A university robotics laboratory needs a full-size humanoid robot for research on walking and on working beside people. It must walk on level floors, stand on one leg, turn to a visitor, shake hands, see, speak and carry light things. Students will run, repair and change it. The laboratory can drill, tap and assemble, and sends other work out.

The robot works indoors in dry air at 10 to 30 °C, always under an overhead gantry. The gantry's spreader has two straps 270 mm apart. They hang slack in use and hold the robot when it is off. Work on the inside is done while it hangs there.

Visitors stand within arm's reach, so running drive parts must be out of their fingers' way. A stop must not throw the robot down at once. It has to look finished, because it also meets the public.

| Subject | Target or limit |
|---|---|
| Number made | 2 a year |
| Standing height | 1,800 mm, within 20 mm |
| Width, arms hanging | 800 mm at most, for the laboratory's doors |
| Mass | 80 kg |
| Payload | 2 kg in each hand, arms held level |
| Reach, shoulder to fingertip | 600 mm at least |
| Supply | 48 V, carried on board |
| Walking time on one charge | 45 minutes at least |
| Gantry | two lifting points 270 mm apart, each rated for 200 kg |
| Emergency stop | to ISO 13850, on the body and by radio |
| Guarding | no running drive part within a finger's reach |
| Cost of parts and outside work | €120,000 a robot |

**Design reasoning**

## Forty axes, and what loads them

To put a foot down at any place and angle takes six axes a leg. Turning and bowing take two at the waist, aiming the head two, and placing and turning a hand six an arm. A hand that closes round another hand needs four fingers, a bending thumb and a thumb that swings across: six more. That makes 12 + 2 + 2 + 12 + 12 = 40.

The budget is 80 kg, but my link estimates add up to more: head 2, chest 16, pelvis and waist 8.7, arms and hands 13.6, legs 47.4, or 88 kg in all. I size the joints for 88. The hardest steady case is standing on one leg.

## Where the joints lie

Ankle, knee and hip axes stand 155, 510 and 905 mm above the floor. The shoulders are 560 mm apart, which keeps the elbows inside the door limit.

| Choice | Taken | Rejected, and why |
|---|---|---|
| Hip and ankle axes | crossing in one point | staggered: two reducers of 85 mm or more, one above the other, add at least 85 mm |
| Leg motors' position | beside the joint, with a toothed belt | in line: 32 mm of reducer and 126 mm of motor exceed the 132 mm between the leg's plates |
| Large reducers | strain wave | planetary: 10 arcminutes of play at the hip is 2.2 mm at an ankle 750 mm below |
| Frame | milled plates, screwed and dowelled | welded boxes: the bearing seats would need machining after welding |
| Covers | printed | moulded: 34 different nylon pieces would each need a mould, for two robots a year |

Belts also let catalogue motors and reducers serve many joints, with the tooth count setting each ratio. The cost limit decides this against purpose-built joint motors.

## Torque, joint by joint

Rated torque is motor torque × reducer × belt × 0.72, or the reducer's mean limit if that is lower. For hip roll it is 0.5 × 120 × 60/24 × 0.72 = 108 N m.

| Joint | Steady demand, N m | Rated / peak |
|---|---|---|
| Hip roll | one leg: (40.3 kg × 0.108 m + 23.7 kg × 0.216 m) × 9.81 = 93; 97 with both hands loaded | 108 / 150 |
| Knee | one leg, bent about 52°, hands empty: 749 N × 0.165 m = 124 | 124 / 200 |
| Hip pitch | straight leg held almost level: (7.4 × 0.2 + 5.1 × 0.57 + 6.2 × 0.82) × 9.81 = 93 | 75 / 150 |
| Ankle pitch | 860 N, hands empty, at most 83 mm from the axis: 71 | 72 / 120 |
| Ankle roll | 860 N, hands empty, at most 60 mm from the axis: 52 | 52 / 120 |
| Waist pitch | both loaded arms level: 48 upright, about 86 in a 30° bow | 72 / 150 |
| Shoulder | load 2 × 9.81 × 0.575 = 11, arm about 13 | 28 / 50 |
| Elbow; arm twist | load 2 × 9.81 × 0.315 = 6, forearm and hand about 4 | 19 / 28; 11.5 / 20 |
| Wrist | load 2 × 9.81 × 0.09 = 1.8, plus the hand | 4.5 / 6 |

A flat size 25 reducer, with a mean limit of 75 N m, would fail at hip roll and knee. Those two get the long cup, good for 140. The yaw joints turn no weight, but the hip's yaw bearing carries the one-leg moment: about 97 N m against 156.

These reducers have no input bearing. Each belt-driven one therefore gets a steel shaft in two ball bearings. A 200 N belt pull, 12 mm outside bearings 25 mm apart, puts 296 N on the main one, which is rated for 2,900 N, and none on the wave generator.

## A frame that stays in line

At hip and ankle a cross, 56 mm tall, takes two reducer flanges at right angles, with a bearing opposite each. A trunnion slides into that bearing by hand, so no fitting force passes through the balls.

Thigh and shin are pairs of 8 mm plates. If one thigh plate took the knee's whole peak, the stress at the tie's groove would be 200,000 N mm × 45 mm / 297,000 mm⁴ = 30 MPa. Stiffness matters more: the shin covers stand only 6 mm apart. The pelvis deck is an 8 mm plate with 22 mm ribs under it, joining the three yaw reducers. I expect deck and hip yoke to give 0.2° on one leg, which is about 3 mm at the shins. That is to be tested.

Dowels locate the butt joints: the first in an edge has a hole, the second a slot, so their spacing need not be exact.

## Hands without tendons

Tendons from the forearm would cross two wrist axes. Instead each finger has its motor in the palm, and rods bend its middle and end joints. The rated 0.5 N m gives 18 N at a rubber pad 28 mm out. The thumb's fork turns on two 6 mm pins, whose bushes are about 40 mm apart. An estimated grip moment of 4.4 N m becomes about 110 N on each pin, and the motor's shaft only turns the fork.

## Making two a year

| Pieces | Material | Process and what it asks |
|---|---|---|
| Crosses, hip and ankle yokes, leg and waist plates, pelvis deck, finger links | aluminium 7075-T6 | milling; inside corners rounded for the cutter |
| Chest, arm and head frames, palms, ties, webs | aluminium 6061-T6 | milling |
| Sole and foot plates | aluminium 6061-T6 | laser; flat profiles |
| Trunnions, eye posts, input covers | aluminium 7075-T6 | turning |
| Input shafts | steel 42CrMo4 | turning, then milled keyseats |
| Finger rods | stainless steel 304 | laser |
| Sole, bushes, grip pads | CR rubber | laser |
| Covers, belt hoods | PA12 | nylon powder printing, painted; walls mostly 3 mm |
| Visor | resin | resin printing, polished |
| Power and hand boards | FR4 | circuit board assembly |

Bought are motors, reducers, belts, bearings, drives, force sensors, computers, cameras and battery. Wrists and neck use complete 20 W gearmotors.

## Power, stopping and leads

The 700 Wh battery sits in the back of the chest. Seven fused branches leave the power board, and servo drives sit near their motors, so one trunk lead serves each limb.

I leave out brakes: they add mass to every joint, and the gantry is always there. On a stop the robot crouches into its straps, and two seconds later a safety relay removes the torque.

A lead that crosses a joint is clamped on both sides of it, with slack between. The hip-to-thigh trunk has 306 mm where the drawn-taut path takes 278.

## Building and opening it

Each leg is built complete, from hip cross to sole, and hung from the pelvis deck by its yaw reducer. The trunk goes on top, then the arms, finished from shoulder to hand, then the head, the battery and computers, and the chest covers.

For service, the hip flares slide off sideways to open the hips' yaw belts. Four screws free the breastplate over the computers. Slots in the chest's back cover let it come off while the robot hangs.

## Check against the brief

The model below still lacks the hands' mittens, the joints' sleeves, the yellow ground behind the stop button and the shackles for the straps. All must be worked out and added, and the question of its mass answered, before it is released.

| Target | Verdict |
|---|---|
| 2 a year | met: no made piece needs a mould or die |
| Height | met: 1,794 mm |
| Width | met: 714 mm over the elbows, with the arms straight down |
| Mass | missed: about 88 kg before mittens and sleeves; will the laboratory accept that, as joints and lifting eyes are sized for 88, or must the legs be redrawn at least 8 kg lighter? |
| Payload | arm and waist torques met with the trunk upright; missed at the knee on one leg bent 52°, (749 + 39) N × 0.165 m = 130 N m against 124, so with full hands the controller must keep that lever to 0.157 m, and the load on the foot within 80 mm of the ankle's pitch axis and 57 mm of its roll axis; missed too in a deep bow, where the waist can hold both loaded arms level only briefly, so the controller stops that bow at 10°: 48 + 38 × sin 10° / sin 30° = 61 N m, within the rated 72; grip and the wrist gearmotors' bearings to be tested |
| Reach | met: 260 + 225 + 185 = 670 mm |
| 48 V on board | met: a 48 V battery in the chest |
| Walking time | to be tested: 700 Wh / (48 V × 15 A + 12 V × 9 A) = 51 minutes before converter losses, with the currents estimated |
| Gantry | spacing met at 270 mm, eyes rated for 230 kg each; posts and chest roof to be proof-loaded |
| Emergency stop | button and radio fitted; ISO 13850 not met yet: the yellow ground it asks for behind the red button isn't in the model and must be added, the stop circuit's performance level, at least c, has to be worked out, and the whole is to be tested |
| Guarding | missed at the hands, where the finger rods are open: each hand needs a tough mitten over them, whose cut round the thumb, drag on the finger motors and mass have to be worked out, and which must be worn in the grip test; belts lie under hoods or covers, to be tested with a test finger |
| Indoor use, 10 to 30 °C | bearings sealed, two fans in the chest; heat to be tested |
| Seeing and speaking | three cameras and two 2 W speakers fitted; view and loudness to be tested |
| Cost | not costed; catalogue drives, shared reducer sizes and mould-free covers serve it, but prices for all parts and outside work must be added up before release |

Weak spots:

- Without brakes, the robot must never leave its straps. I therefore send two bolt shackles with it, each rated for at least 200 kg, whose nuts are held by split pins and open only with a tool. They aren't in the model yet.
- A straight leg can swing up until it is nearly level, but not stay there. Hip, waist and ankle pitch reach their peaks only in a catching step, above their reducers' repeated limits.
- Covers limit combined movements. I expect a bow of 30° straight ahead but only about 20° at full waist turn, and less hip lift with the toes turned in. The controller enforces both, with limits measured on the first robot while it hangs.
- The joints between links are open and can still pinch, so guarding is missed there too. Padded sleeves must keep a test finger out of them at every angle without standing out between the legs, where only 6 mm is free; their room, drag and mass have to be worked out, as the knee has no rated torque to spare.

design.py (build123d, millimetres) builds the pieces and their assembly, and ends with product, the parts list, where each made piece names the folder of its shop programs. Part 1 of 5:

FILE: design.py
"""Full-size humanoid with forty axes: belt-driven strain wave joints in a milled frame, under printed covers."""

import math
from bisect import bisect
from collections import defaultdict
from contextlib import contextmanager, nullcontext
from functools import cache
from itertools import accumulate
from types import SimpleNamespace as Sizes

from build123d import *


def grid(xs, ys):
    return [(x, y) for x in xs for y in ys]


# ---- Skeleton. The robot faces -y; its left is +x. Limbs are drawn for the left side, about their own joints.
ANKLE_Z, KNEE_Z, HIP_Z, WAIST_Z, SHOULDER_Z, NECK_Z = 155, 510, 905, 1161, 1393, 1550
HIP_X, SHOULDER_X, NECK_Y = 108, 280, -32
THIGH, SHIN = HIP_Z - KNEE_Z, KNEE_Z - ANKLE_Z
UPPER_ARM, ELBOW_Y, FOREARM, FOREARM_Y = 260, -15, 225, 10
HEAD_PAN = -4
POSE = {
    "left": {"shoulder pitch": 0, "shoulder roll": 5, "arm twist": 0, "elbow": 58, "forearm twist": 35, "wrist": 32, "fingers": 30, "thumb": 68, "thumb swing": 80},
    "right": {"shoulder pitch": 0, "shoulder roll": 1, "arm twist": 3, "elbow": 45, "forearm twist": 0, "wrist": 0, "fingers": 15, "thumb": 55, "thumb swing": 30},
}

# ---- Skin. Rows are (height, half width, front, back, fullness): fullness 2 is an ellipse, 6 nearly square. Backs
WALL, SEAM = 3, 0.4
CREASE = 1  # depth of grooves and steps in the covers
THIGH_ROWS = [(-55, 85, -79, 76, 5), (20, 86, -80, 80, 5), (70, 87, -81, 84, 5.5), (150, 89, -87, 88, 6), (250, 89, -88, 88, 6), (270, 88, -83, 85, 6), (291, 84, -70, 74, 6)]  # from the knee
THIGH_OUT = 4  # the cover lies this far outward, over the hip's belt
THIGH_FACET = Sizes(through=(0, -78, 279), lean=(1, -5, 3.5))  # two flats that slant the top corners in front
THIGH_HEM, KNEE_DISC, KNEE_WEDGE = -24, 50, 37  # lower edge in front, radius round the knee, degrees of cover left behind the leg's line
THIGH_PODS = {1: (-45, 172, 45, 114), -1: (-42, 78, 42, 104)}  # outer, inner: from, to, radius, height from the leg's middle
SHIN_ROWS = [(-52, 85, -84, 82, 5), (40, 87, -87, 86, 5.5), (170, 88, -88, 88, 6), (270, 88, -87, 86, 6), (308, 86, -85, 82, 6), (322, 82, -80, 78, 6)]  # from the ankle
SHIN_HEM, SHIN_POD = -38, (-48, 170, 48, 105)
SHIN_HEM_RISE = (-45, 20)  # from here forward the hem rises, over the rolled ankle's base
ANKLE_ARCH = [(78, -60), (56, 2), (56, 70), (50, 98), (38, 108), (30, 122)]
KNEE_PAD_ROWS = [(-146, 36, -96, -70, 4), (-138, 42, -101, -66, 4), (-90, 44, -106, -62, 4), (-22, 46, -108, -60, 4), (20, 39, -107, -62, 4), (54, 31, -102, -66, 4), (63, 25, -96, -72, 4)]  # from the knee
KNEE_PAD_BACK, KNEE_PAD_RIB = [(-89, -160), (-89, 20), (-93, 70)], (16, 20)  # its top leans away from the thigh; two ribs inside
KNEE_PAD_LINES, KNEE_PAD_LINE = (-83, 46), 2  # heights of its cross grooves; their width and that of the upright one
PELVIS_ROWS = [(905, 226, -98, 146, 4), (964, 230, -106, 153, 4), (1015, 230, -106, 156, 4), (1045, 222, -100, 157, 4), (1067, 200, -88, 156, 4), (1081, 160, -72, 148, 4)]
PELVIS_HEM = 964
HIP_ARCH = [(163, 890), (163, 975), (174, 1008), (198, 1033), (240, 1046), (240, 890)]
HIP_ARCH_BORDER = [(149, 890), (149, 978), (162, 1016), (191, 1046), (240, 1061), (240, 890)]  # a sunk band along the arch
LAP_OUTLINE = [(26, 912), (26, 948), (36, 964), (57, 964), (86, 1030), (116, 1090)]  # the dark middle of the pelvis; the lifted thighs pass its foot
WAIST_BEVEL = [(-200, 1062), (-82, 1062, 20), (-40, 1086)]  # the chest bows over it
TONGUE = (908, 1064, 32, -124)  # from, to, half width, front
CHEST_ROWS = [(1119, 122, -116, 84, 2.8), (1131, 138, -137, 98, 2.9), (1150, 151, -151, 113, 3), (1180, 164, -158, 126, 3.2), (1240, 179, -160, 133, 3.6), (1320, 189, -155, 135, 4.2),
              (1400, 189, -141, 132, 4.4), (1452, 186, -119, 119, 4.2), (1476, 172, -96, 101, 3.8), (1487, 146, -72, 78, 3.5)]
PECTORAL = (92, 1385, 70, 75, 15)  # middle across and in height, spread across and in height, rise
BELLY_RIDGE = (0, 1152, 170, 16, 5)
CHEST_CREASE, CHEST_CREASE_WIDTH = [(-170, 1138), (-114, 1143, 20), (-93, 1170, 20), (-42, 1194, 30), (-42, 1340)], 3  # seen from the side: under the belly and up to the armpit
NECK_SCOOP = (1466, 230)  # lowest height, radius
NECK_HOLE = [(34, -114), (76, -88), (96, -48), (96, 14)]
BREASTPLATE = [(0, 1198), (42, 1201), (78, 1215), (112, 1256), (135, 1312), (152, 1336), (172, 1368), (177, 1415), (172, 1461), (150, 1480), (90, 1478), (50, 1461), (0, 1456)]
BREASTPLATE_RISE = 4
SPEAKER, CHEST_SWITCH_Z = (98, 1184, 18), 1166  # across, height, radius
HELMET_ROWS = [(-56, 36, -100, -30, 2.6), (-30, 62, -109, 30, 2.4), (5, 86, -114, 80, 2.3), (50, 105, -116, 110, 2.3), (110, 112, -118, 122, 2.3), (160, 104, -111, 116, 2.3),
               (200, 83, -88, 98, 2.2), (224, 54, -56, 70, 2.1), (235, 22, -20, 36, 2)]  # from the neck's tilt axis
HELMET_HEM, HELMET_SPLIT = [(-125, -62), (-60, -42), (20, 0), (140, 32)], 58
VISOR_OUTLINE, VISOR_T = [(26, -44), (31, 17), (80, 68), (78, 96)], 4
VISOR_BORDER = [(37, -70), (37, 13), (86, 66), (84, 97)]  # a sunk band round the visor
PEAK_ROWS = [(100, 92, -114, 50, 2.3), (124, 105, -138, 70, 2.3), (164, 84, -103, 50, 2.3)]
BROW_SLOT = [(-150, 102), (-92, 102), (-42, 120), (-42, 124.5), (-150, 124.5)]
FIN_ROWS = [(120, 12, -42, 50, 2.5), (170, 15, -46, 52, 2.5), (215, 13, -26, 48, 2.5), (244, 7, 8, 38, 2.5)]
FIN_X, FIN_LEAN, EAR, LENS_Z, LENS_D = 98, 4, (6, 132, 33), 170, 38  # ear: back, height, radius
BOSS, TONGUE_SEAT, EAR_X, EAR_THICK, LENS_FRONT, LENS_LENGTH = 13, -102, 113, 6, -122, 36
CHEEK_VENT = (62, 30, 30, 8)  # across, height, length, width
CROWN_STRIP = (-20, 20, -130, 45, 10)  # sunk, from the forehead's lens back over the crown
CAP_R, CAP_IN, CAP_FRONT, CAP_BACK, CAP_EDGE = 69, -87, -64, 82, 20
CAP_DISC_R, CAP_DISC_FRONT, CAP_SCREWS = 60, -84, [(20, 7), (-35, -32)]
ARM_ROWS = [(-305, 62, -50, 30, 4), (-235, 66, -46, 46, 4.5), (-140, 68, -48, 52, 4.5), (-80, 64, -48, 52, 4.5)]  # from the shoulder
ARM_COVER_FROM, ARM_POD, ARM_CREASE = 4, (-36, 52, 36, 77), -140
FOREARM_ROWS = [(-212, 46, -26, 46, 4), (-190, 50, -32, 52, 4.5), (-130, 54, -34, 57, 5), (-84, 54, -33, 55, 5)]  # from the elbow

# ---- Fasteners and fits. Screws into metal go in with medium thread-locker, which is in no list
PITCH = {2: 0.4, 2.5: 0.45, 3: 0.5, 4: 0.7, 5: 0.8, 10: 1.5}
CLEAR = {2: 2.4, 2.5: 2.9, 3: 3.4, 4: 4.5, 5: 5.5}
HEAD = {2: 3.8, 2.5: 4.5, 3: 5.5, 4: 7, 5: 8.5}  # ISO 4762
SUNK = {2.5: 5.2, 3: 6.5, 4: 8, 5: 9.5}
LENGTHS = (4, 5, 6, 8, 10, 12, 14, 16, 20, 25, 30, 35, 40, 45, 50, 55)
LEAD, PLAY, GROOVE, TENSION = 0.5, 0.04, 1.5, 1  # lead-in chamfers, clearance off a pilot, depth of locating grooves, travel of a motor each way
PRESS, LIP = 0.01, 3  # of a dowel, and of a bearing's outer ring where that is the tight one (the other slides); metal beyond a groove
K5 = 0.005  # a shaft's seat for a tight inner ring is this much over size
DOWEL, STAND = {3: 10, 4: 12, 5: 12}, 4  # ISO 2338: length by diameter; how far a dowel stands out of an edge or flange
DOWEL_SLOT = Sizes(room=0.02, travel=0.2)  # a dowel's slot is this much wider than the dowel, and lets it lie so far off each way
KEY = {6: (2, 0.8), 8: (2, 0.8), 10: (3, 1.2), 12: (4, 1.5)}  # DIN 6885, by shaft: width, and height above the shaft
CLIP = Sizes(t=1, width=7, m=3, eye=3, least=2.5)  # nylon P-clips, each of the size that squeezes its lead; a sleeve makes the thumb's ribbon up to the least

# Strain wave units: case, its screws, the recess in its open side and the bore of the plate before it; output flange, its screws, dowels and spigot; the pulley's bore; the plate that carries it.
# They have an output bearing only: the wave generator sits on a made shaft, which runs in a bearing on each side of it.
# Torques are the highest mean, the repeated peak and the momentary peak; tilt is what the output bearing carries while it runs, and it stands over twice that at rest.
# A gait keeps within the repeated peaks. Only ankle pitch, hip pitch and waist pitch may pass theirs, for a catching step.
SIZE_25 = dict(d=85, body=85, length=32, pcd=74, m=5, recess=62, pilot=50, flange=62, out_pcd=42, out_m=5, dowel=5, spigot=24, shaft=10, plate=8, tilt=156, grams=(620, 380, 150))
REDUCER = {  # flat cups (class CSD-2UH), but for the long one (class CSG-2UH), whose case has a rim for its screws
    "25 long": Sizes(**SIZE_25 | dict(d=107, body=86, length=46, pcd=96, recess=70, pilot=63, shaft=12, grams=(850, 470, 180)), ratio=120, torques=(140, 217, 395)),
    "25-160": Sizes(**SIZE_25, ratio=160, torques=(75, 123, 204)),
    25: Sizes(**SIZE_25, ratio=100, torques=(75, 110, 184)),
    20: Sizes(d=70, body=70, length=30, pcd=60, m=4, recess=50, pilot=44, flange=50, out_pcd=34, out_m=5, dowel=4, spigot=20, shaft=8, plate=6, tilt=91, grams=(360, 220, 70), ratio=100, torques=(34, 57, 95)),
    17: Sizes(d=62, body=62, length=27, pcd=53, m=4, recess=45, pilot=40, flange=44, out_pcd=30, out_m=4, dowel=4, spigot=16, shaft=8, plate=6, tilt=64, grams=(260, 150, 50), ratio=100, torques=(27, 37, 71)),
}
PILOT_H, FLAT, EFFICIENCY = 2, 0.5, 0.72  # the last of belt and reducer together
BEARING = {number: Sizes(bore=bore, outside=outside, width=width) for number, bore, outside, width in ((6902, 15, 28, 7), (6901, 12, 24, 6), (6800, 10, 19, 5), (688, 8, 16, 5), (686, 6, 13, 5))}  # sealed
# Input shafts, by the pulley's bore: the main bearing in the cover and its outer face, the wave generator's bore, the pilot bearing in the output flange and its inner face, the keys' length.
# A belt of 9 with its pretension pulls 200 N at most, which is 300 N on a 6901 (rated 2900 N) and 100 N on a 688 (1250 N); a belt of 6 asks a third of that.
INPUT = {12: Sizes(main=6901, top=6.5, hub=10, pilot=688, foot=-28, key=8), 10: Sizes(main=6901, top=6.5, hub=10, pilot=688, foot=-19, key=8), 8: Sizes(main=6800, top=4.5, hub=8, pilot=686, foot=-18, key=6)}
WAVE, INPUT_COVER = Sizes(low=-13, high=-5, key=-8), Sizes(low=-3.5, pilot=3, wall=3.5, lip=1.5)
CIRCLIP = {10: Sizes(groove=9.6, width=1.1, t=1, band=1.8), 8: Sizes(groove=7.6, width=0.9, t=0.8, band=1.5),  # grooves to DIN 471 on shafts,
           24: Sizes(groove=25.2, width=1.3, t=1.2, band=2.2), 19: Sizes(groove=20, width=1.1, t=1, band=1.8)}  # and to DIN 472 in bores
MOTOR = {  # by watts: brushless servo motors, and the belt that each drives. Their absolute encoders count turns without power, so each joint knows its angle at switch-on
    750: Sizes(d=60, length=96, encoder=20, pcd=50, m=4, pilot=30, shaft=12, plate=8, teeth=40, belt=9, newton_metres=1.15, grams=(1100, 400)),
    400: Sizes(d=40, length=106, encoder=20, pcd=32, m=3, pilot=15, shaft=8, plate=8, teeth=24, belt=9, newton_metres=0.5, grams=(560, 220)),
    200: Sizes(d=40, length=72, encoder=20, pcd=32, m=3, pilot=15, shaft=6, plate=8, teeth=20, belt=9, newton_metres=0.25, grams=(390, 150)),
    150: Sizes(d=32, length=70, encoder=16, pcd=25, m=2.5, pilot=12, shaft=6, plate=6, teeth=18, belt=6, newton_metres=0.16, grams=(250, 90)),
}
BELT_PITCH, BELT_BACK, PULLEY_RIM = 3, 1.2, 2  # HTD 3M; at the peak torques a belt of 9 pulls 97 N at most, one of 6 pulls 33 N
BELT = {  # reducer, motor watts, teeth on the reducer, length of the stock belt
    "hip roll": ("25 long", 400, 60, 282), "hip": ("25-160", 400, 32, 384), "knee": ("25 long", 750, 50, 390), "ankle": (25, 400, 48, 357), "ankle roll": ("25-160", 200, 36, 237),
    "waist": ("25-160", 200, 50, 285), "hip yaw": (25, 200, 30, 363), "waist yaw": (25, 200, 30, 216),
    "shoulder pitch": (20, 150, 44, 225), "shoulder roll": (20, 150, 44, 201), "elbow": (17, 150, 30, 213),
}
IN_LINE, BRIDGED = (17, 150), ("waist yaw", "shoulder pitch")  # the arm twist's reducer and motor watts; belts whose motor stands on a bridge
GUARD = Sizes(gap=1.5, wall=3, hip_end=124, lift=6)  # hoods over open belts, and skirts in the covers round the others
GUARD_EARS = {"hip roll": (31, 52), "ankle roll": (29, 52), "hip": (29, 52), "waist": (29, 52), "hip yaw": (23, 105), "waist yaw": (25, 33), "shoulder pitch": (29, 32)}  # across and along the belt
GEARMOTOR = Sizes(d=40, length=52, pcd=33, m=3, pilot=26, flange=22, out_pcd=15, out=9.5, spigot=8, dowel=3, plate=5)
TRUNNION = {  # by its bearing, in whose inner ring it slides: flange, screws, shoulder and spigot
    6902: Sizes(**vars(BEARING[6902]), d=68, t=6, pcd=58, count=6, m=4, step=2, spigot=8, plate=8),
    6800: Sizes(**vars(BEARING[6800]), d=34, t=4, pcd=26, count=4, m=3, step=1, spigot=8, plate=6),
}
ENCODER, MAGNET = Sizes(d=26, t=5, ears=37, m=2.5), Sizes(d=6, t=3, seat=1.5)  # the magnet stands 1.5 from the encoder
SENSOR = Sizes(d=90, h=26, pcd=74, m=4)
UNITS = {  # electronics in their cases, on two ears: length, width, height
    "Leg drive": (76, 46, 18), "Servo drive": (60, 46, 15), "Computer": (94, 90, 48), "Battery": (240, 70, 100), "Contactor": (44, 40, 50), "Converter": (100, 58, 25), "Hand converter": (44, 28, 14),
    "Inertial unit": (40, 40, 20), "Brake resistor": (50, 28, 16), "Radio stop": (50, 36, 18), "Safety relay": (50, 36, 24), "Fuse holder": (44, 20, 16), "Camera": (30, 30, 30), "Load amplifier": (64, 52, 20),
}
UNIT_EARS = {name: Sizes(m=5, t=6, out=7) if name == "Battery" else Sizes(m=3, t=3, out=4) for name in UNITS}
SOCKETS = {name: Sizes(width=16, height=10, depth=4, z=9) if name in ("Leg drive", "Battery") else Sizes(width=10, height=9, depth=4, z=8) for name in UNITS}
STUDS = Sizes(d=6, height=12, at=[(0, 11), (0, -11)])  # the contactor's main poles

PLATE, PLATE_U, PLATE_R = 8, 66, 45  # side plates: thickness, inner face from the leg's middle, half width
TIE, THIGH_TIE, TIE_FRONT, TIE_WINDOW = 10, 292, -62, 46
WEB = Sizes(t=8, y=34, low=160, high=250, drive=220)
COVER_SCREWS, COVER_SEAT = grid((-36, 36), (75, 252)), 4
CHEEK = Sizes(t=10, r=36, height=62)
PITCH_OUT, KNEE_OUT = PLATE_U - REDUCER[25].length, PLATE_U - REDUCER["25 long"].length
PITCH_BEARING = -PLATE_U + TRUNNION[6902].t + TRUNNION[6902].step
CROSS = Sizes(front=-62, back=46, half=28, flange_wall=7, bearing_wall=10)
YOKE = Sizes(front=-70, height=98, base=12, half=45, face_r=51, face_low=47)
ANKLE_WAIST = [(56, 0), (30, 72, 8), (60, 96)]  # cut from each side of the ankle's front plate, where the shin's cover swings in
HIP_RAIL, HIP_NOTCH = Sizes(x=28, width=10, depth=18, front=7), [(33, -42), (33, 40), (60, 80), (60, -42)]  # two rails beside the roll motor carry the roll torque into the hip's base
YOKE_BACK = {joint: CROSS.back + REDUCER[BELT[f"{joint} roll"][0]].length for joint in ("hip", "ankle")}
LONG_END = [(54, -54, 54), (54, 14, 30), (PLATE_R, 42, 30)]  # half the outline of a plate round a long reducer
PAD_SCREWS, PAD_TAB = [(-8, -39), (8, -39)], 9
FOOT = Sizes(half=85, toe=-190, heel=110, pad=4, sole=5, bush=4, plate=6, bushes=grid((-48, 48), (-168, 90)), rail_x=68, rail=(18, 24, -128, 48), rail_screws=(-110, -40, 30), amplifier=-126)

# ---- Pelvis and chest: frame, electronics, fans and stop button
DECK_Z = HIP_Z + YOKE.height + YOKE.base + REDUCER[25].length
DECK = Sizes(half=152, front=-88, back=143)
# A ribbed frame under the deck ties the three reducers together: its depth and outline, the way for the waist's belt, and the pockets on one side
DECK_RIBS = Sizes(depth=22, outline=(-128, 128, -54, 49, 10), belt=38, pockets=([(54, 14), (82, 44), (26, 44)], [(56, -16), (84, -47), (44, -47), (44, -26)]))
HIP_MOTOR_ANGLE, WAIST_CLOCK = 32, 90  # the yaw motors stand behind the hips, turned inward; the waist's flange is turned so that its screws clear the cheek
HIP_DRIVE, WAIST_DRIVE, LAP_SCREWS = (116, 96), (0, 68), (-15, 15)
FLARE_SCREWS, FLARE_FOOT = (20, 105), (135, -52)  # along the deck's side; on its top
BRIDGE = {200: Sizes(half=22, posts=30, post=12), 150: Sizes(half=18, posts=24, post=12)}
WAIST_BASE = (190, 116, 12)
CHEST = Sizes(floor=1290, roof=1440, t=10, side=164, front=-110, back=108, roof_front=-62, roof_back=45)
SHELL_SCREWS = {-1: [(-88, 1295), (88, 1295), (-122, 1445), (122, 1445)], 1: [(-110, 1295), (110, 1295), (-100, 1445), (100, 1445)]}  # front, back
HATCH, HATCH_SCREWS = (-104, 104, 1316, 1420), [(-150, 1420), (150, 1420), (-50, 1228), (50, 1228)]
HATCH_CLEAR = 4  # the breastplate's screw holes are wide, as its screws stand far apart in two printed pieces
ON_FLOOR = {"motion computer": ("Computer", (-57, -65), 0), "vision computer": ("Computer", (57, -65), 0), "battery": ("Battery", (0, 55), 0)}
UNDER_FLOOR = {"contactor": ("Contactor", (124, 0), 90), "converter": ("Converter", (-124, -6), 90), "inertial unit": ("Inertial unit", (0, -78), 0), "safety relay": ("Safety relay", (114, 74), 0),
               "brake resistor": ("Brake resistor", (88, -84), 0), "radio stop": ("Radio stop", (-88, -84), 0), "logic fuse": ("Fuse holder", (-112, 80), 0)}
SHOULDER_DRIVE, NECK_DRIVE = (90, 10), (0, 18)
BOARD_T, POWER_BOARD = 1.6, Sizes(length=154, width=60, y=77, holes=grid((-73, 73), (-26, 26)), spacer=6)
BRANCHES, PLUG_ROW, FUSE_ROW, BUS_ROW = {"right arm": -53, "waist": -39, "right leg": -22, "left leg": 22, "neck": 39, "left arm": 53}, -17, -1, 22  # along the power board, and across it
POWER_PLUGS = {"inlet plus": (0, 8), "inlet minus": (0, PLUG_ROW), "shunt branch": (67, PLUG_ROW), "hub": (0, BUS_ROW), "logic inlet": (-64.5, BUS_ROW), "torque off": (64.5, BUS_ROW),
               **{f"{limb} {plug}": (x, y) for limb, x in BRANCHES.items() for plug, y in (("branch", PLUG_ROW), ("bus", BUS_ROW))}}
# A retainer shuts each leg's XT60 in: a forked shelf lies under the plug, which is 32 high when mated and capped, and a clip below it holds the lead
RETAINER = Sizes(half=12, t=5, plug=32.5, slot=12, prongs=27, tail=13, screws=(-6, 6), lead=9)
RETAINER_SHELF = -CHEST.t / 2 - POWER_BOARD.spacer - BOARD_T - RETAINER.plug
RETAINER_TAIL = CHEST.back + RETAINER.t - POWER_BOARD.y + PLUG_ROW - RETAINER.lead / 2 - CLIP.t
EYE = Sizes(m=10, thread=17, collar=25, ring=45, bar=10, at=(135, 55), seat=1478, slot=38)  # DIN 580, 230 kg each; they stand clear of the head, with their openings above the cover
EYE_POST = Sizes(flange=44, t=5, pcd=35)
FAN, STOP_Z, JACK_Z = Sizes(x=60, z=1412, size=60, t=15, holes=25, seat=111, guard=2), 1350, 1215
ROCKER = (19, 27)

# ---- Arms and neck: plates, brackets and their screws
ARM_PLATE, ARM_U, ARM_FRONT, ARM_BACK = 6, 42, -36, 40
SHOULDER = Sizes(base=10, half=38, back=57, front=-36, cap_back=[(-35, -32), (-35, 32)], cap_seat=32)
SHOULDER_FACE = CHEST.side + ARM_PLATE + REDUCER[20].length - SHOULDER_X
ARM_HEAD = Sizes(r=25, inside=21, drop=50, web=8)
ARM_TOP, ARM_TOP_T, ARM_NOTCH = -ARM_HEAD.drop - REDUCER[17].length, 8, (31, 8)  # the notch passes the arm's cable with its plug: from this far out, half width
ARM_WEB, ELBOW_MOTOR_ANGLE, ARM_SPIGOT = Sizes(t=6, top=-96, low=-158, drive=-127), 16, 1.8
ARM_COVER_SCREWS, ARM_COVER_SEAT = [(-20, -122), (22, -122), (30, -222), (ELBOW_Y + 6.5, -UPPER_ARM - 25.5)], 5
FRAME = Sizes(half=30.5, rail=6, wall=(-44, -36), end=-170, top=-22, bottom=32, lug=6, screws=-128, units=(6, -126))
BRACKET = Sizes(t=5, face=21, r=21, height=50.5)
HEAD_DECK = Sizes(z=112, t=6, half=72, front=-82, back=84, post_screws=(-16, 16), ear_screws=(-8, 20), back_screws=(-30, 30), cameras=[(-34, -64), (34, -64)], spacer=16)

# ---- Hands: x across, +y the palm side, fingers down. Motors
PALM = Sizes(half=44, back=-13, t=4, top=-28, end=-82, lug_r=13, boss=3, board=grid((-21.5, 21.5), (-40, -76)), cover=[(-38, -60), (38, -60)], seat=5)
# The inlet is a right-angle Micro-Fit 43045-0400 at the edge toward the wrist. Mated, it stands 11 high with its latch, in an open notch of the cover
HAND_BOARD, HAND_PLUGS, HAND_INLET = (54, 50), [(-21, 6), (-21, -6), (-7, -20), (7, -20), (21, -6), (21, 6)], Sizes(pads=15.6, peg=21.4, mouth=26, middle=3.7, notch=26)
HAND_POST = Sizes(x=4, t=6, back=-31, front=-17, top=-13, foot=-32, tab=-23)  # beside that plug; it carries the clip of the hand's lead
HAND_ROWS = [(-104, 38, -22, 0, 3.5), (-96, 44, -29, 4, 3.5), (-70, 47, -35, 8, 3.5), (-40, 47, -35, 8, 3.5), (-26, 42, -31, 6, 3.5), (-17, 32, -25, 0, 3.5)]
FINGER_XS, KNUCKLE_Z = (-32.25, -10.75, 10.75, 32.25), -90
THUMB_AT, THUMB_SPLAY, THUMB_CRANK = (-45, -32), 60, (24, -4)  # splayed so that it closes all the way over the palm
# The thumb's crank is a fork round its swing motor, and turns on two pins in bushed lugs of the palm. They take the grip's 4.4 N m as 110 N each; the motor's shaft only turns it
FORK = Sizes(half=5.5, top=16, low=-18, arm=6, web=(9, 15), lug=5, gap=0.6, pin=6, m=5, thread=5.5, relief=1)
BUSH = Sizes(outside=7, length=4.5, flange=11, t=0.5)
FINGER = Sizes(links=(45, 28, 22), thumb=32, r=7.5, half=7, lap=8.2, crank=5, rod=1.5, pin=3, rod_pin=2, link_pin=5, lug=(5, 9.5))
FINGER_MOTOR = Sizes(half=6, back=-46, side=4.5, shaft=4, screws=(-16, -36))
GRIP_PAD = Sizes(t=1.5, width=10, finger=8, palm=30, root=(19, 28), middle=(14,), tip=(12.5,), thumb=(13, 22))  # rubber: lengths, and places along the links


def butt(t, edges, screws, m, dowels, d):
    """Where a piece's edges meet plates: its thickness, the edges, and along each the screws and the dowels with their sizes."""
    return Sizes(t=t, edges={"+x": edges, "-x": -edges} if isinstance(edges, (int, float)) else edges, screws=screws, m=m, dowels=dowels, d=d)


BUTT = {  # the dowels are pressed into the edge and slide into the plate, and so line up each reducer with the bearing opposite
    **{joint: butt(YOKE.base, {"-y": YOKE.front - GROOVE, "+y": back + GROOVE}, (-32, 0, 32), 5, (-16, 16), 4) for joint, back in YOKE_BACK.items()},
    "tie": butt(TIE, PLATE_U + GROOVE, (-37, 37), 5, (0,), 4),
    "leg web": butt(WEB.t, PLATE_U, (175, 235), 4, (190, 220), 3),
    "cheek": butt(CHEEK.t, {"-y": -CHEEK.height}, (-28, -12, 12, 28), 5, (-20, 20), 4),
    "waist": butt(PLATE, {"+y": CHEST.floor - WAIST_Z}, (-33, -11, 11, 33), 4, (-22, 22), 3),
    "chest": butt(CHEST.t, CHEST.side + GROOVE, (-32, -16, 16, 32), 5, (0,), 4),
    "shoulder": butt(SHOULDER.base, {"-y": SHOULDER.front - GROOVE, "+y": SHOULDER.back + GROOVE}, (-26, 26), 4, (0,), 4),
    "arm top": butt(ARM_TOP_T, ARM_U, (-26, 28), 4, (-16, 18), 3),
    "arm web": butt(ARM_WEB.t, ARM_U, (-104, -150), 3, (-116, -138), 3),
}


def site(side, at, point, angle, wall=None):
    """Where a clip's screw goes in: the face, the place on it, and the clip's turn about the screw. The thread is blind unless a wall is given."""
    return Sizes(side=side, at=at, point=point, angle=angle, wall=wall)


CLIPS = {  # by the seat, and by the terminal that the lead runs to: one on each side of the joints that it crosses
    **{f"{side} retainer": {f"{side} hip drive 2": site("+z", RETAINER_TAIL, (-CLIP.eye - CLIP.t - RETAINER.lead / 2, RETAINER_SHELF - RETAINER.t - RETAINER.tail / 2), 0)} for side in POSE},
    "deck": {"left hip drive 2": site("-z", 0, (66, 108), 90, PLATE), "right hip drive 2": site("-z", 0, (-66, 108), 90, PLATE)},
    "deck rib": {"waist yaw motor": site("-z", -DECK_RIBS.depth, (10, 46), 150)},
    "deck side": {"thigh drive 1": site("-z", -DECK_RIBS.depth, (20, 42), 30), "hip roll motor": site("+x", DECK.half, (80, PLATE / 2), 255), "hip roll encoder": site("+x", DECK.half, (55, PLATE / 2), 270)},
    "hip base": {"hip roll motor": site("-x", -HIP_RAIL.x - HIP_RAIL.width / 2, (12, 24), 135, HIP_RAIL.width)},
    "hip cross": {"hip roll encoder": site("-x", PITCH_OUT - CROSS.flange_wall, (-24, 24), 45, CROSS.flange_wall),
                  "hip pitch encoder": site("-y", CROSS.back - CROSS.flange_wall, (-12, -24), 210, CROSS.flange_wall)},
    "thigh tie": {"thigh drive 1": site("-x", TIE_WINDOW, (26, TIE / 2), 150, PLATE), "hip pitch encoder": site("+x", -TIE_WINDOW, (26, TIE / 2), 210, PLATE)},
    "thigh web": {"shin drive 2": site("+z", WEB.t, (-10, 166), 345, WEB.t), "knee encoder": site("+z", WEB.t, (-22, 166), 180, WEB.t)},
    "knee cheek": {"shin drive 2": site("+x", CHEEK.r, (-20, CHEEK.t / 2), 300), "knee encoder": site("-z", 0, (12, 30), 0, CHEEK.t)},
    "shin web": {"ankle roll motor": site("+z", WEB.t, (-10, 166), 0, WEB.t), "amplifier 3": site("+z", WEB.t, (10, 166), 0, WEB.t),
                 "ankle pitch encoder": site("+z", WEB.t, (-56, 216), 0, WEB.t), "ankle roll encoder": site("+z", WEB.t, (58, 226), 180, WEB.t)},
    "ankle cross": {"ankle pitch encoder": site("+z", CROSS.half, (-52, -20), 345), "ankle roll encoder": site("+z", CROSS.half, (30, -32), 225)},
    "ankle base": {"ankle roll motor": site("+z", YOKE.base, (-34, -14), 195)},
    "foot plate": {"amplifier 3": site("+z", FOOT.plate, (4, -92), 60, FOOT.plate)},
    "waist cheek": {"waist pitch encoder": site("+x", CHEEK.r, (-3, CHEEK.t / 2), 285)},
    "waist plate": {"waist yaw motor": site("+z", PLATE, (-34, 4), 150, PLATE), "waist pitch encoder": site("+z", PLATE, (32, 30), 60, PLATE)},
    "roof": {"neck tilt motor": site("-z", 0, (4, -57), 30, CHEST.t), **{f"vision computer {k}": site("-y", CHEST.roof_front, (x, CHEST.t / 2), 30) for k, x in ((5, -11), (2, 11), (6, 40))}},
    "neck bracket": {"neck tilt motor": site("-z", 0, (-10, -18), 165, BRACKET.t)},
    "head post": {"vision computer 6": site("+z", HEAD_DECK.t, (-16, 58), 180, HEAD_DECK.t)},
    "head deck": {"vision computer 5": site("-z", 0, (-22, -46), 270, HEAD_DECK.t), "vision computer 2": site("+z", HEAD_DECK.t, (-12, -46), 0, HEAD_DECK.t)},
    "roof side": {"shoulder roll motor": site("-z", 0, (132, -24), 105, CHEST.t)},
    "shoulder plate": {"arm drive 6": site("-x", -PLATE_R, (21, ARM_PLATE / 2), 195)},
    "shoulder base": {"shoulder roll motor": site("+x", SHOULDER.half, (-23, SHOULDER.base / 2), 165)},
    "arm drive plate": {"arm drive 6": site("+z", ARM_PLATE, (-16, -110), 15, ARM_PLATE)},
    "arm idle plate": {"forearm drive 3": site("+z", ARM_PLATE, (34, -220), 180, ARM_PLATE)},
    "forearm": {"forearm drive 3": site("-y", FRAME.top, (16, -40), 210), "hand board 1": site("-z", FRAME.end, (-18, -18), 75, GEARMOTOR.plate), "wrist bend motor": site("-z", FRAME.end, (16, -18), 90, GEARMOTOR.plate)},
    "wrist bracket": {"wrist bend motor": site("+z", BRACKET.t, (0, -16), 195, BRACKET.t)},
    "palm": {"hand board 1": site("-x", HAND_POST.x, (-27, -17), 0, HAND_POST.t), "hand board 4": site("-y", PALM.back, (-44, -22), 345, PALM.t)},
    "thumb crank": {"hand board 4": site("-y", -FORK.half, (14, 11), 240, 2 * FORK.half)},
}


# ---------------------------------------------------------------- ways of drawing
def section(z, half, front, back, n, swells=()):
    """A level outline: a superellipse whose front may swell."""
    mid, edges = (front + back) / 2, []
    for depth in (back - mid, front - mid):
        turns = [k * math.pi / 400 for k in range(401)]
        fine = [Vector(half * math.copysign(abs(math.cos(t)) ** (2 / n), math.cos(t)), mid + depth * (math.sin(t) ** (2 / n) if 0 < k < 400 else 0), z) for k, t in enumerate(turns)]
        run = [0, *accumulate((b - a).length for a, b in zip(fine, fine[1:]))]
        spots = [(bisect(run, s := run[-1] * k / 14) - 1, s) for k in range(1, 14)]
        points = [fine[0], *(fine[i] + (fine[i + 1] - fine[i]) * ((s - run[i]) / (run[i + 1] - run[i])) for i, s in spots), fine[-1]]
        for x0, z0, wide, high, rise in swells if depth < 0 else ():
            points = [p - Vector(0, rise * (p.Y - mid) / depth * math.exp(-((abs(p.X) - x0) / wide) ** 2 - ((z - z0) / high) ** 2), 0) for p in points]
        ways = [Vector(0, way * math.copysign(run[-1] / 14, depth), 0) for way in (1, -1)]
        edges.append(Edge.make_spline(points, ways, parameters=list(range(15)), scale=False))
    return Wire(edges)


def even(rows, count):
    """Rows at even steps, on curves that pass through the given ones and never overshoot them."""
    steps = [math.hypot(b[0] - a[0], max(abs(v - u) for u, v in zip(a[1:4], b[1:4]))) for a, b in zip(rows, rows[1:])]
    rates = [[(v - u) / h for u, v in zip(a, b)] for a, b, h in zip(rows, rows[1:], steps)]
    slopes = [rates[0], *([2 * p * q / (p + q) if p * q > 0 else 0 for p, q in zip(a, b)] for a, b in zip(rates, rates[1:])), rates[-1]]
    for i in range(count):
        s, k = i * sum(steps) / (count - 1), 0
        while k < len(steps) - 1 and s > steps[k]:
            s, k = s - steps[k], k + 1
        t, h = s / steps[k], steps[k]
        yield [(1 + 2 * t) * (1 - t) ** 2 * a + t * (1 - t) ** 2 * h * p + t * t * (3 - 2 * t) * b + t * t * (t - 1) * h * q for a, b, p, q in zip(rows[k], rows[k + 1], slopes[k], slopes[k + 1])]


def lofted(rows, wall=0, shut=(False, False), swells=(), count=14):
    """A smooth upright body through rows. With a wall, the room inside it, which runs out past an end that isn't shut."""
    rows = list(even(rows, count))
    if wall:
        near = [(rows[max(k - 1, 0)], rows[min(k + 1, count - 1)]) for k in range(count)]
        rows = [[r[0], *(r[i] + way * wall * min(math.hypot(1, (b[i] - a[i]) / (b[0] - a[0])), 3) for i, way in ((1, -1), (2, 1), (3, -1))), r[4]] for r, (a, b) in zip(rows, near)]
        rows[0][0] -= 0 if shut[0] else 1
        rows[-1][0] += 0 if shut[1] else 1
    solid = Solid.make_loft([section(*r, swells) for r in rows])
    for way, row, closed in ((1, rows[0], shut[0]), (-1, rows[-1], shut[1])):
        if closed and wall > 0:
            solid = solid.split(Plane((0, 0, row[0] + way * wall), z_dir=(0, 0, way)))
    return solid


def facing(axis, at=0):
    """A sketch plane across an axis, with the other two axes in their own order: x: (y, z); y: (x, z); z: (x, y)."""
    return {"x": Plane.YZ.offset(at), "y": Plane.XZ.offset(-at), "z": Plane.XY.offset(at)}[axis]


def prism(outline, axis, start, end, mode=Mode.ADD):
    """Extrudes a sketch along an axis, from one place on it to another."""
    extrude(facing(axis, start) * outline, amount=end - start, dir={"x": (1, 0, 0), "y": (0, 1, 0), "z": (0, 0, 1)}[axis], mode=mode)


def cut(outline, axis, start=-500, end=500):
    prism(outline, axis, start, end, Mode.SUBTRACT)


def keep(outline, axis, start=-500, end=500):
    prism(outline, axis, start, end, Mode.INTERSECT)


def shape(points, r=0):
    """A polygon with rounded corners; a third number in a point is that corner's own radius."""
    if sum(a[0] * b[1] - a[1] * b[0] for a, b in zip(points, [*points[1:], points[0]])) < 0:
        points = points[::-1]
    corners, turns = [Vector(*p[:2]) for p in points], []
    for k, (p, corner) in enumerate(zip(points, corners)):
        back, ahead = ((corners[(k + i) % len(points)] - corner).normalized() for i in (-1, 1))
        reach = (p[2] if len(p) > 2 else r) / math.tan(math.radians(back.get_angle(ahead)) / 2)
        turns.append((corner + back * reach, -back, corner + ahead * reach))
    edges = []
    for (start, way, end), (after, _, _) in zip(turns, turns[1:] + turns[:1]):
        edges += [Edge.make_tangent_arc(start, way, end)] if (end - start).length > 1e-6 else []
        edges += [Edge.make_line(end, after)] if (after - end).length > 1e-6 else []
    with BuildSketch() as s:
        make_face(edges)
    return s.sketch


def wrapped(wheels):
    """The outline that a band makes round (centre, radius) wheels, listed anticlockwise."""
    pairs = list(zip(wheels, wheels[1:] + wheels[:1]))
    ways = [math.degrees(math.atan2(b[1] - a[1], b[0] - a[0]) - math.acos((ra - rb) / math.dist(a, b))) for (a, ra), (b, rb) in pairs]
    with BuildSketch() as s:
        with BuildLine():
            for k, ((a, ra), (b, rb)) in enumerate(pairs):
                CenterArc(a, ra, ways[k - 1], (ways[k] - ways[k - 1]) % 360)
                Line(polar(ra, ways[k], a), polar(rb, ways[k], b))
        make_face()
    return s.sketch


def both(half):
    """The points of one side, then their mirror images."""
    return [*half, *((-p[0], *p[1:]) for p in half[::-1] if p[0])]


def rect(x0, x1, y0, y1, r=0):
    return shape([(x0, y0), (x1, y0), (x1, y1), (x0, y1)], r)


def discs(d, points=((0, 0),)):
    with BuildSketch() as s:
        with Locations(*points):
            Circle(d / 2)
    return s.sketch


def flatted(d):
    """The section of a shaft with a flat toward -x."""
    with BuildSketch() as s:
        Circle(d / 2)
        add(rect(-d, FLAT - d / 2, -d, d), mode=Mode.SUBTRACT)
    return s.sketch


def slot(a, b, width):
    with BuildSketch() as s:
        SlotCenterPoint(((a[0] + b[0]) / 2, (a[1] + b[1]) / 2), b, width)
    return s.sketch


def curved(points):
    with BuildSketch() as s:
        with BuildLine():
            Spline(*points, periodic=True)
        make_face()
    return s.sketch


def polar(r, angle, centre=(0, 0)):
    return centre[0] + r * math.cos(math.radians(angle)), centre[1] + r * math.sin(math.radians(angle))


def ring(d, count, start=0, centre=(0, 0)):
    return [polar(d / 2, start + 360 * k / count, centre) for k in range(count)]


def pod(size, side, wall=0, start=55, y=0):
    """The rounded bulge over a belt, on one side of a limb."""
    low, high, r, top = size
    with BuildPart() as p:
        prism(slot((y, low + r), (y, high - r), 2 * (r - wall)), "x", side * (start - wall), side * (top - wall))
        fillet(p.faces().sort_by(Axis.X)[-1 if side > 0 else 0].edges(), 15 - wall)
    return p.part


def mirrored(part):
    with BuildPart() as p:
        add(part.mirror(Plane.YZ))
    return p.part


AXES = {sign + name: Vector(*(v * (k == i) for k in range(3))) for i, name in enumerate("xyz") for sign, v in (("+", 1), ("-", -1))}


def spot(axis, at, point):
    """The place in space of a point of facing(axis, at)."""
    return facing(axis, at).from_local_coords(point)


def holes(side, at, points, *steps):
    """Holes from the face that looks toward side and lies at that coordinate. Steps are (diameter, depth), or with a third number a lead-in."""
    tools = []
    for p in points:
        mouth = Plane(spot(side[1], at, p), z_dir=-AXES[side])
        for d, depth, *lead in steps:
            tools.append(Solid.make_cylinder(d / 2, depth, mouth))
            tools += [Solid.make_cone(d / 2 + c, d / 2, c, mouth) for c in lead]
    add(tools, mode=Mode.SUBTRACT)


def dowel_slots(side, at, points, toward, d, depth, *lead):
    """Slots that point at the bore which locates the joint: their dowels fix its angle, whatever their distance from that bore."""
    ends, width = ring(2 * DOWEL_SLOT.travel, 2), d + DOWEL_SLOT.room
    for p in points:
        mouth = Plane(centre := spot(side[1], at, p), x_dir=spot(side[1], at, toward) - centre, z_dir=-AXES[side])
        extrude(mouth * slot(*ends, width), depth, mode=Mode.SUBTRACT)
        for c in lead:
            extrude(mouth * slot(*ends, width + 2 * c), c, taper=45, mode=Mode.SUBTRACT)


def thread_depth(m):
    return math.ceil(2 * m + 1.5 * PITCH[m])


def tapped(side, at, points, m, depth=None):
    """Blind threads, drilled three pitches deeper."""
    depth = depth or thread_depth(m)
    holes(side, at, points, (m, depth), (m - PITCH[m], depth + 3 * PITCH[m]))


def clip_holes(*seats, mirror=None):
    """Threads for the clips of these seats. mirror: the axis across which a piece that serves left and right has them once more."""
    for s in (s for seat in seats for s in CLIPS[seat].values()):
        other = tuple(-v if axis == mirror else v for axis, v in zip("xyz".replace(s.side[1], ""), s.point))
        twin = ({"+": "-", "-": "+"}[s.side[0]] + mirror, -s.at, other) if mirror == s.side[1] else (s.side, s.at, other)
        for side, at, point in dict.fromkeys([(s.side, s.at, s.point), twin]):
            holes(side, at, [point], (CLIP.m, s.wall)) if s.wall else tapped(side, at, [point], CLIP.m)


def sunk(side, at, points, m, through):
    """Screw holes whose heads lie below the face."""
    holes(side, at, points, (SUNK[m], m + 0.5), (CLEAR[m], through))


def posts(axis, points, d, start, end):
    return [Solid.make_cylinder(d / 2, abs(end - start), Plane(spot(axis, min(start, end), p), z_dir=AXES["+" + axis])) for p in points]


def hollow(outside, room, bosses=()):
    """A shell, with bosses standing in its room."""
    add(outside)
    add(room.cut(*bosses) if bosses else room, mode=Mode.SUBTRACT)


def wells(axis, points, m, foot, far, seat=COVER_SEAT, clear=None):
    """Screw holes down bosses: the head sits near the foot, at the bottom of a well."""
    way = math.copysign(1, far - foot)
    add(posts(axis, points, SUNK[m] + 0.5, foot + way * seat, far) + posts(axis, points, clear or CLEAR[m], foot - way, foot + way * (seat + 1)), mode=Mode.SUBTRACT)


def turned(profile):
    """Revolves (radius, height) points about z."""
    revolve(Plane.XZ * shape(profile), Axis.Z)


def ears(unit, at=(0, 0), angle=0):
    return ring(UNITS[unit][0] + 2 * UNIT_EARS[unit].out, 2, angle, at)


def swung(point, angle, centre=(0, 0)):
    return polar(math.hypot(*point), math.degrees(math.atan2(point[1], point[0])) + angle, centre)


# ---------------------------------------------------------------- the skin: outer bodies, and with a wall the rooms inside them
@cache
def thigh_skin(wall=0):
    with BuildPart() as p:
        add(lofted(THIGH_ROWS, wall).translate((THIGH_OUT, 0, 0)))
        for side in (1, -1):
            facet = Plane(Vector(THIGH_FACET.through) + (THIGH_OUT, 0, 0), z_dir=(side * THIGH_FACET.lean[0], *THIGH_FACET.lean[1:]))
            split(bisect_by=facet.offset(-wall), keep=Keep.BOTTOM)
        for side, size in THIGH_PODS.items():
            add(pod(size, side, wall))
    return p.part


@cache
def shin_skin(wall=0):
    with BuildPart() as p:
        add(lofted(SHIN_ROWS, wall))
        for side in (1, -1):
            add(pod(SHIN_POD, side, wall))
    return p.part


@cache
def knee_pad_skin(wall=0):
    return lofted(KNEE_PAD_ROWS, wall, (True, True), count=16)


@cache
def pelvis_skin(wall=0):
    with BuildPart() as p:
        add(lofted(PELVIS_ROWS, wall, (False, True)))
        cut(shape([*((y + wall / 4, z - wall, *r) for y, z, *r in WAIST_BEVEL), (-40, 1100), (-200, 1100)]), "x")
    return p.part


@cache
def tongue_skin(wall=0):
    low, high, r, front = TONGUE
    with BuildPart() as p:
        prism(shape(both([(r - 1 - wall, low + wall, 16 - wall), (r - wall, high - wall, r - 3 - wall)])), "y", front + wall, -70 + wall)
        fillet(p.faces().sort_by(Axis.Y)[0].edges(), 13 - wall)
    return p.part


@cache
def chest_skin(wall=0):
    low, r = NECK_SCOOP
    with BuildPart() as p:
        add(lofted(CHEST_ROWS, wall, (False, True), (PECTORAL, BELLY_RIDGE), 26))
        cut(discs(2 * (r + wall), [(0, low + r)]), "y")
    return p.part


@cache
def helmet_skin(wall=0):
    return lofted(HELMET_ROWS, wall, (False, True), count=18)


@cache
def fin_skin(side):
    return lofted(FIN_ROWS, count=8).rotate(Axis((0, 0, FIN_ROWS[0][0]), (0, 1, 0)), -side * FIN_LEAN).translate((side * FIN_X, 0, 0))


@cache
def cap_skin(wall=0):
    r = CAP_R - wall
    with BuildPart() as p:
        prism(shape([(CAP_IN - wall, -r), (r, -r, r - 1), (r, r, r - 1), (CAP_IN - wall, r + 4)]), "y", CAP_FRONT + wall, CAP_BACK - wall)
        fillet([e for f in p.faces().filter_by(Axis.Y) for e in f.edges() if e.center().X > CAP_IN + 1], CAP_EDGE - wall)
        prism(discs(2 * (CAP_DISC_R - wall)), "y", CAP_DISC_FRONT + wall, CAP_FRONT + CAP_EDGE + 2)
        fillet(p.faces().sort_by(Axis.Y)[0].edges(), 9 - wall)
    return p.part


@cache
def arm_skin(wall=0):
    with BuildPart() as p:
        add(lofted(ARM_ROWS, wall, count=8))
        add(pod(ARM_POD, 1, wall, 40, ELBOW_Y + 3).translate((0, 0, -UPPER_ARM)))
    return p.part


@cache
def forearm_skin(wall=0):
    return lofted(FOREARM_ROWS, wall, count=8)


@cache
def hand_skin(wall=0):
    return lofted(HAND_ROWS, wall, (True, True), count=9)


# ---------------------------------------------------------------- bought parts, drawn simply
def make_screw(kind, m, length):
    """ISO 4762 cap screws, ISO 7380 button screws and ISO 4026 set screws."""
    r, tip, h = m / 2, 0.12 * m, {"ISO4762": m, "ISO7380": 0.55 * m, "ISO4026": 0}[kind]
    head = {"ISO4762": [(HEAD[m] / 2, 0), (HEAD[m] / 2, 0.9 * h), (0.45 * HEAD[m], h)], "ISO7380": [(0.95 * m, 0), (0.95 * m, 0.15 * h), (0.8 * m, 0.6 * h), (0.5 * m, h)], "ISO4026": []}[kind]
    with BuildPart() as p:
        turned([(0, -length), (r - tip, -length), (r, tip - length), (r, 0), *head, (0, h)])
        cut(shape(ring({"ISO4762": 0.92, "ISO7380": 0.72, "ISO4026": 0.56}[kind] * m, 6)), "z", h - 0.45 * m, h)
    return p.part


def make_shoulder_screw(d, length, m, thread):
    head = (2.5, 1.2) if d == FINGER.pin else (4.5, 3)
    with BuildPart() as p:
        turned([(0, -length - thread), (m / 2, -length - thread), (m / 2, -length), ((d - PLAY) / 2, -length), ((d - PLAY) / 2, 0), (head[0], 0), head, (0, head[1])])
        cut(shape(ring(0.6 * d, 6)), "z", 0.2, head[1])
    return p.part


def make_ring(outside, inside, height):
    with BuildPart() as p:
        prism(discs(outside), "z", 0, height)
        if inside:
            cut(discs(inside), "z")
    return p.part


def make_thumb_bush():
    with BuildPart() as p:
        add(make_ring(BUSH.outside + PRESS, FORK.pin, BUSH.length))
        add(make_ring(BUSH.flange, FORK.pin, BUSH.t))
    return p.part


def make_bearing(number, inner):
    t = BEARING[number]
    race = t.bore + 0.32 * (t.outside - t.bore)
    return make_ring(race, t.bore, t.width) if inner else make_ring(t.outside, race + 0.1, t.width)


def shoulder_d(number):
    """A shaft's shoulder that touches only the inner ring."""
    return BEARING[number].bore + 2.6


def make_circlip(d):
    """As it lies in its groove, open toward +y; without its lugs"""
    c = CIRCLIP[d]
    with BuildPart() as p:
        add(make_ring(*sorted((c.groove, c.groove + math.copysign(2 * c.band, d - c.groove)), reverse=True), c.t))
        cut(rect(-0.5, 0.5, 0, d), "z")
    return p.part


def case_screws(size, angle=0, at=(0, 0)):
    return ring(REDUCER[size].pcd, 6, 90 + angle, at)


def output_screws(size, angle=0, at=(0, 0)):
    return ring(REDUCER[size].out_pcd, 6, angle, at)


def output_dowels(size, angle=0, at=(0, 0)):
    return ring(REDUCER[size].out_pcd, 2, 90 + angle, at)


def output_holes(size, side, face, tight=PRESS):
    """Six threads, and two holes for dowels."""
    g = REDUCER[size]
    holes(side, face, output_screws(size), (g.out_m, thread_depth(g.out_m)))
    holes(side, face, output_dowels(size), (g.dowel - tight, DOWEL[g.dowel] / 2))


def make_dowel(d, length):
    """ISO 2338."""
    with BuildPart() as p:
        turned([(0, 0), (0.4 * d, 0), (d / 2, d / 10), (d / 2, length - d / 10), (0.4 * d, length), (0, length)])
    return p.part


def reducer_inside(g):
    """Where the output bearing ends, and the radius of the spline."""
    return round(0.4 * g.length) - g.length, g.flange / 2 - 3


def make_reducer_case(size):
    """Circular spline and outer race of the crossed-roller bearing. It is mounted on z = 0, where it is open."""
    g = REDUCER[size]
    (race, spline), r, recess = reducer_inside(g), g.body / 2, g.recess / 2
    with BuildPart() as p:
        turned([(spline, -PILOT_H), (recess, -PILOT_H), (recess, -LEAD), (recess + LEAD, 0), (r, 0), (r, 3 - g.length), (r - 1, 2 - g.length),
                (g.flange / 2 + PLAY, 2 - g.length), (g.flange / 2 + PLAY, race + PLAY), (spline, race + PLAY)])
        if g.d > g.body:
            turned([(r, 0), (g.d / 2, 0), (g.d / 2, -thread_depth(g.m)), (r, -thread_depth(g.m))])
        holes("+z", 0, case_screws(size), (g.m, thread_depth(g.m)))
    return p.part


def make_reducer_output(size):
    """Flexspline cup on the output flange, whose H7 centre bore takes the input shaft's pilot bearing."""
    g = REDUCER[size]
    (race, spline), spigot, i = reducer_inside(g), (g.spigot - PLAY) / 2, INPUT[g.shaft]
    with BuildPart() as p:
        turned([(0, -g.length - PILOT_H), (spigot - LEAD, -g.length - PILOT_H), (spigot, LEAD - g.length - PILOT_H), (spigot, -g.length), (g.flange / 2, -g.length), (g.flange / 2, race),
                (spline - 0.1, race), (spline - 0.1, WAVE.high), (spline - 1, WAVE.high), (spline - 1, race), (0, race)])
        holes("+z", race, [(0, 0)], (BEARING[i.pilot].outside, race - i.foot + BEARING[i.pilot].width + 1, LEAD))
        output_holes(size, "-z", -g.length)
    return p.part


def belt_level(watts):
    """The middle of the belt, from the face that carries motor and reducer."""
    return MOTOR[watts].plate + 1 + PULLEY_RIM + MOTOR[watts].belt / 2


def shaft_end(watts):
    return belt_level(watts) + MOTOR[watts].belt / 2 + 1


def span(drive):
    """From the reducer's axis to the motor's, with the belt tight."""
    _, watts, teeth, length = BELT[drive]
    small = MOTOR[watts].teeth
    free = length - BELT_PITCH * (teeth + small) / 2
    return round((free + math.sqrt(free ** 2 - 2 * (BELT_PITCH * (teeth - small) / math.pi) ** 2)) / 4, 1)


def journal(shaft, step=1):
    """The radius behind a shaft's shoulder."""
    return shaft / 2 + step


def key_section(shaft, side=0, top=0):
    """A parallel key toward +y, or with room at its sides and top the keyway."""
    width, height = KEY[shaft]
    return rect(-width / 2 - side, width / 2 + side, 0, shaft / 2 + height + top)

def keyed_end(shaft, shoulder, end):
    """A shaft's end, which comes with its key."""
    turned([(0, shoulder), (shaft / 2, shoulder), (shaft / 2, end - LEAD), (shaft / 2 - LEAD, end), (0, end)])
    prism(key_section(shaft), "z", shoulder + 1, end - 1)


def keyed_bore(shaft, start=-500, end=500):
    cut(discs(shaft), "z", start, end)
    cut(key_section(shaft, PLAY / 4, 0.2), "z", start, end)


def make_wave_generator(size, in_line=False):
    """Its hub is keyed to the input shaft and reaches up to the main bearing; in line, it is keyed to the motor's shaft."""
    g = REDUCER[size]
    i, rim = INPUT[g.shaft], reducer_inside(g)[1] - 1.1
    hub, top = shoulder_d(i.main) / 2, 0 if in_line else i.top - BEARING[i.main].width
    with BuildPart() as p:
        turned([(0, WAVE.low), (rim, WAVE.low), (rim, WAVE.high), (hub, WAVE.high), (hub, top), (0, top)])
        keyed_bore(MOTOR[IN_LINE[1]].shaft, WAVE.low + 1, top) if in_line else keyed_bore(i.hub)
    return p.part


def make_key(width, length):
    """DIN 6885 A: square, with round ends."""
    with BuildPart() as p:
        prism(slot(*ring(length - width, 2), width), "z", 0, width)
    return p.part


def input_keys(bore):
    """The shaft's diameter and the level at each key: the wave generator's, and the pulley's."""
    return [(INPUT[bore].hub, WAVE.key), (bore, belt_level(input_watts(bore)))]


def input_watts(bore):
    return next(watts for size, watts, *_ in BELT.values() if REDUCER[size].shaft == bore)


def key_floor(d):
    return d / 2 + KEY[d][1] - KEY[d][0]


def input_shaft_outline(bore):
    """Diameters and levels, from the pilot's end to the pulley's. Both inner rings are pressed on, up to shoulders."""
    i, watts = INPUT[bore], input_watts(bore)
    main, pilot, collar = BEARING[i.main], BEARING[i.pilot], shoulder_d(i.main)
    low, seat, stop, end = i.foot - pilot.width, i.top - main.width + 0.2, MOTOR[watts].plate + PULLEY_RIM, shaft_end(watts)
    small, hub, large, wheel = pilot.bore + K5, i.hub - PRESS, main.bore + K5, bore - PRESS
    return [(small - 2 * LEAD, low), (small, low + LEAD), (small, i.foot), (hub - LEAD, i.foot), (hub, i.foot + LEAD / 2), (hub, seat), (large - 2 * LEAD, seat), (large, seat + LEAD), (large, i.top),
            (collar, i.top), (collar, stop), (wheel, stop), (wheel, end - LEAD), (wheel - 2 * LEAD, end)]


def make_input_shaft(bore):
    """Carries pulley and wave generator. A circlip holds the wave generator and the main bearing against its collar."""
    i, outline = INPUT[bore], input_shaft_outline(bore)
    clip = CIRCLIP[i.hub]
    with BuildPart() as p:
        turned([(0, outline[0][1]), *((d / 2, z) for d, z in outline), (0, outline[-1][1])])
        cut(less_disc(discs(2 * i.hub), clip.groove), "z", WAVE.low - clip.width, WAVE.low)
        for d, z in input_keys(bore):
            cut(slot(*ring(i.key - KEY[d][0], 2, 90, (0, z)), KEY[d][0]), "y", key_floor(d), d)
    return p.part


def make_input_cover(size):
    """Closes the reducer, and is clamped by its rim between case and plate, which it centres on each other. The main bearing slides into its H7 bore, between a lip and a circlip."""
    g, c = REDUCER[size], INPUT_COVER
    i = INPUT[g.shaft]
    main = BEARING[i.main]
    clip, rim, pilot, hub, top = CIRCLIP[main.outside], (g.recess - PLAY) / 2, (g.pilot - PLAY) / 2, main.outside / 2 + c.wall, i.top + c.lip
    with BuildPart() as p:
        turned([(0, c.low), (hub, c.low), (hub, -PILOT_H), (rim, -PILOT_H), (rim, 0), (pilot, 0), (pilot, c.pilot - LEAD), (pilot - LEAD, c.pilot), (hub, c.pilot), (hub, top), (0, top)])
        holes("-z", c.low, [(0, 0)], (main.outside, i.top - c.low, LEAD), (main.outside - 3, top - c.low))
        cut(discs(clip.groove), "z", i.top - main.width - clip.width, i.top - main.width)
    return p.part


def motor_screws(watts, angle=0, at=(0, 0)):
    return ring(MOTOR[watts].pcd, 4, angle, at)


def make_motor(watts):
    m = MOTOR[watts]
    r, bore, pilot, end = m.d / 2, journal(m.shaft) + PLAY, (m.pilot - PLAY) / 2, -m.length - m.encoder
    with BuildPart() as p:
        turned([(bore, PILOT_H), (pilot, PILOT_H), (pilot, 0), (r, 0), (r, 1 - m.length), (r - 3, -m.length), (r - 3, end + 1), (r - 4, end), (0, end),
                (0, -m.length), (bore, -m.length), (bore, 8 - m.length), (0.65 * r, 8 - m.length), (0.65 * r, -9), (bore, -9)])
        holes("+z", 0, motor_screws(watts), (m.m, thread_depth(m.m)))
    return p.part


def make_rotor(watts):
    m = MOTOR[watts]
    r, neck, shoulder = 0.65 * m.d / 2 - 0.4, journal(m.shaft), m.plate + 1
    with BuildPart() as p:
        turned([(0, 1 - m.length), (neck, 1 - m.length), (neck, 8.1 - m.length), (r, 8.1 - m.length), (r, -9.1), (neck, -9.1), (neck, shoulder), (0, shoulder)])
        keyed_end(m.shaft, shoulder, shaft_end(watts))
    return p.part


def pulley_r(teeth):
    return teeth * BELT_PITCH / math.pi / 2 - 0.38


def make_pulley(teeth, bore, watts, flanged):
    """About its belt's middle. It stops on the shaft's shoulder; the key carries the torque, and a set screw on the key keeps it there."""
    r, half = pulley_r(teeth), MOTOR[watts].belt / 2
    with BuildPart() as p:
        prism(discs(2 * r), "z", -half - 1, half + 1)
        cut(discs(1.8, ring(2 * r - 0.6, teeth, 90)), "z")
        for low in (-half - PULLEY_RIM, half + 0.5) if flanged else ():
            prism(discs(2 * r + 4), "z", low, low + PULLEY_RIM - 0.5)
        keyed_bore(bore)
        holes("+y", r, [(0, 0)], (3, r))
    return p.part
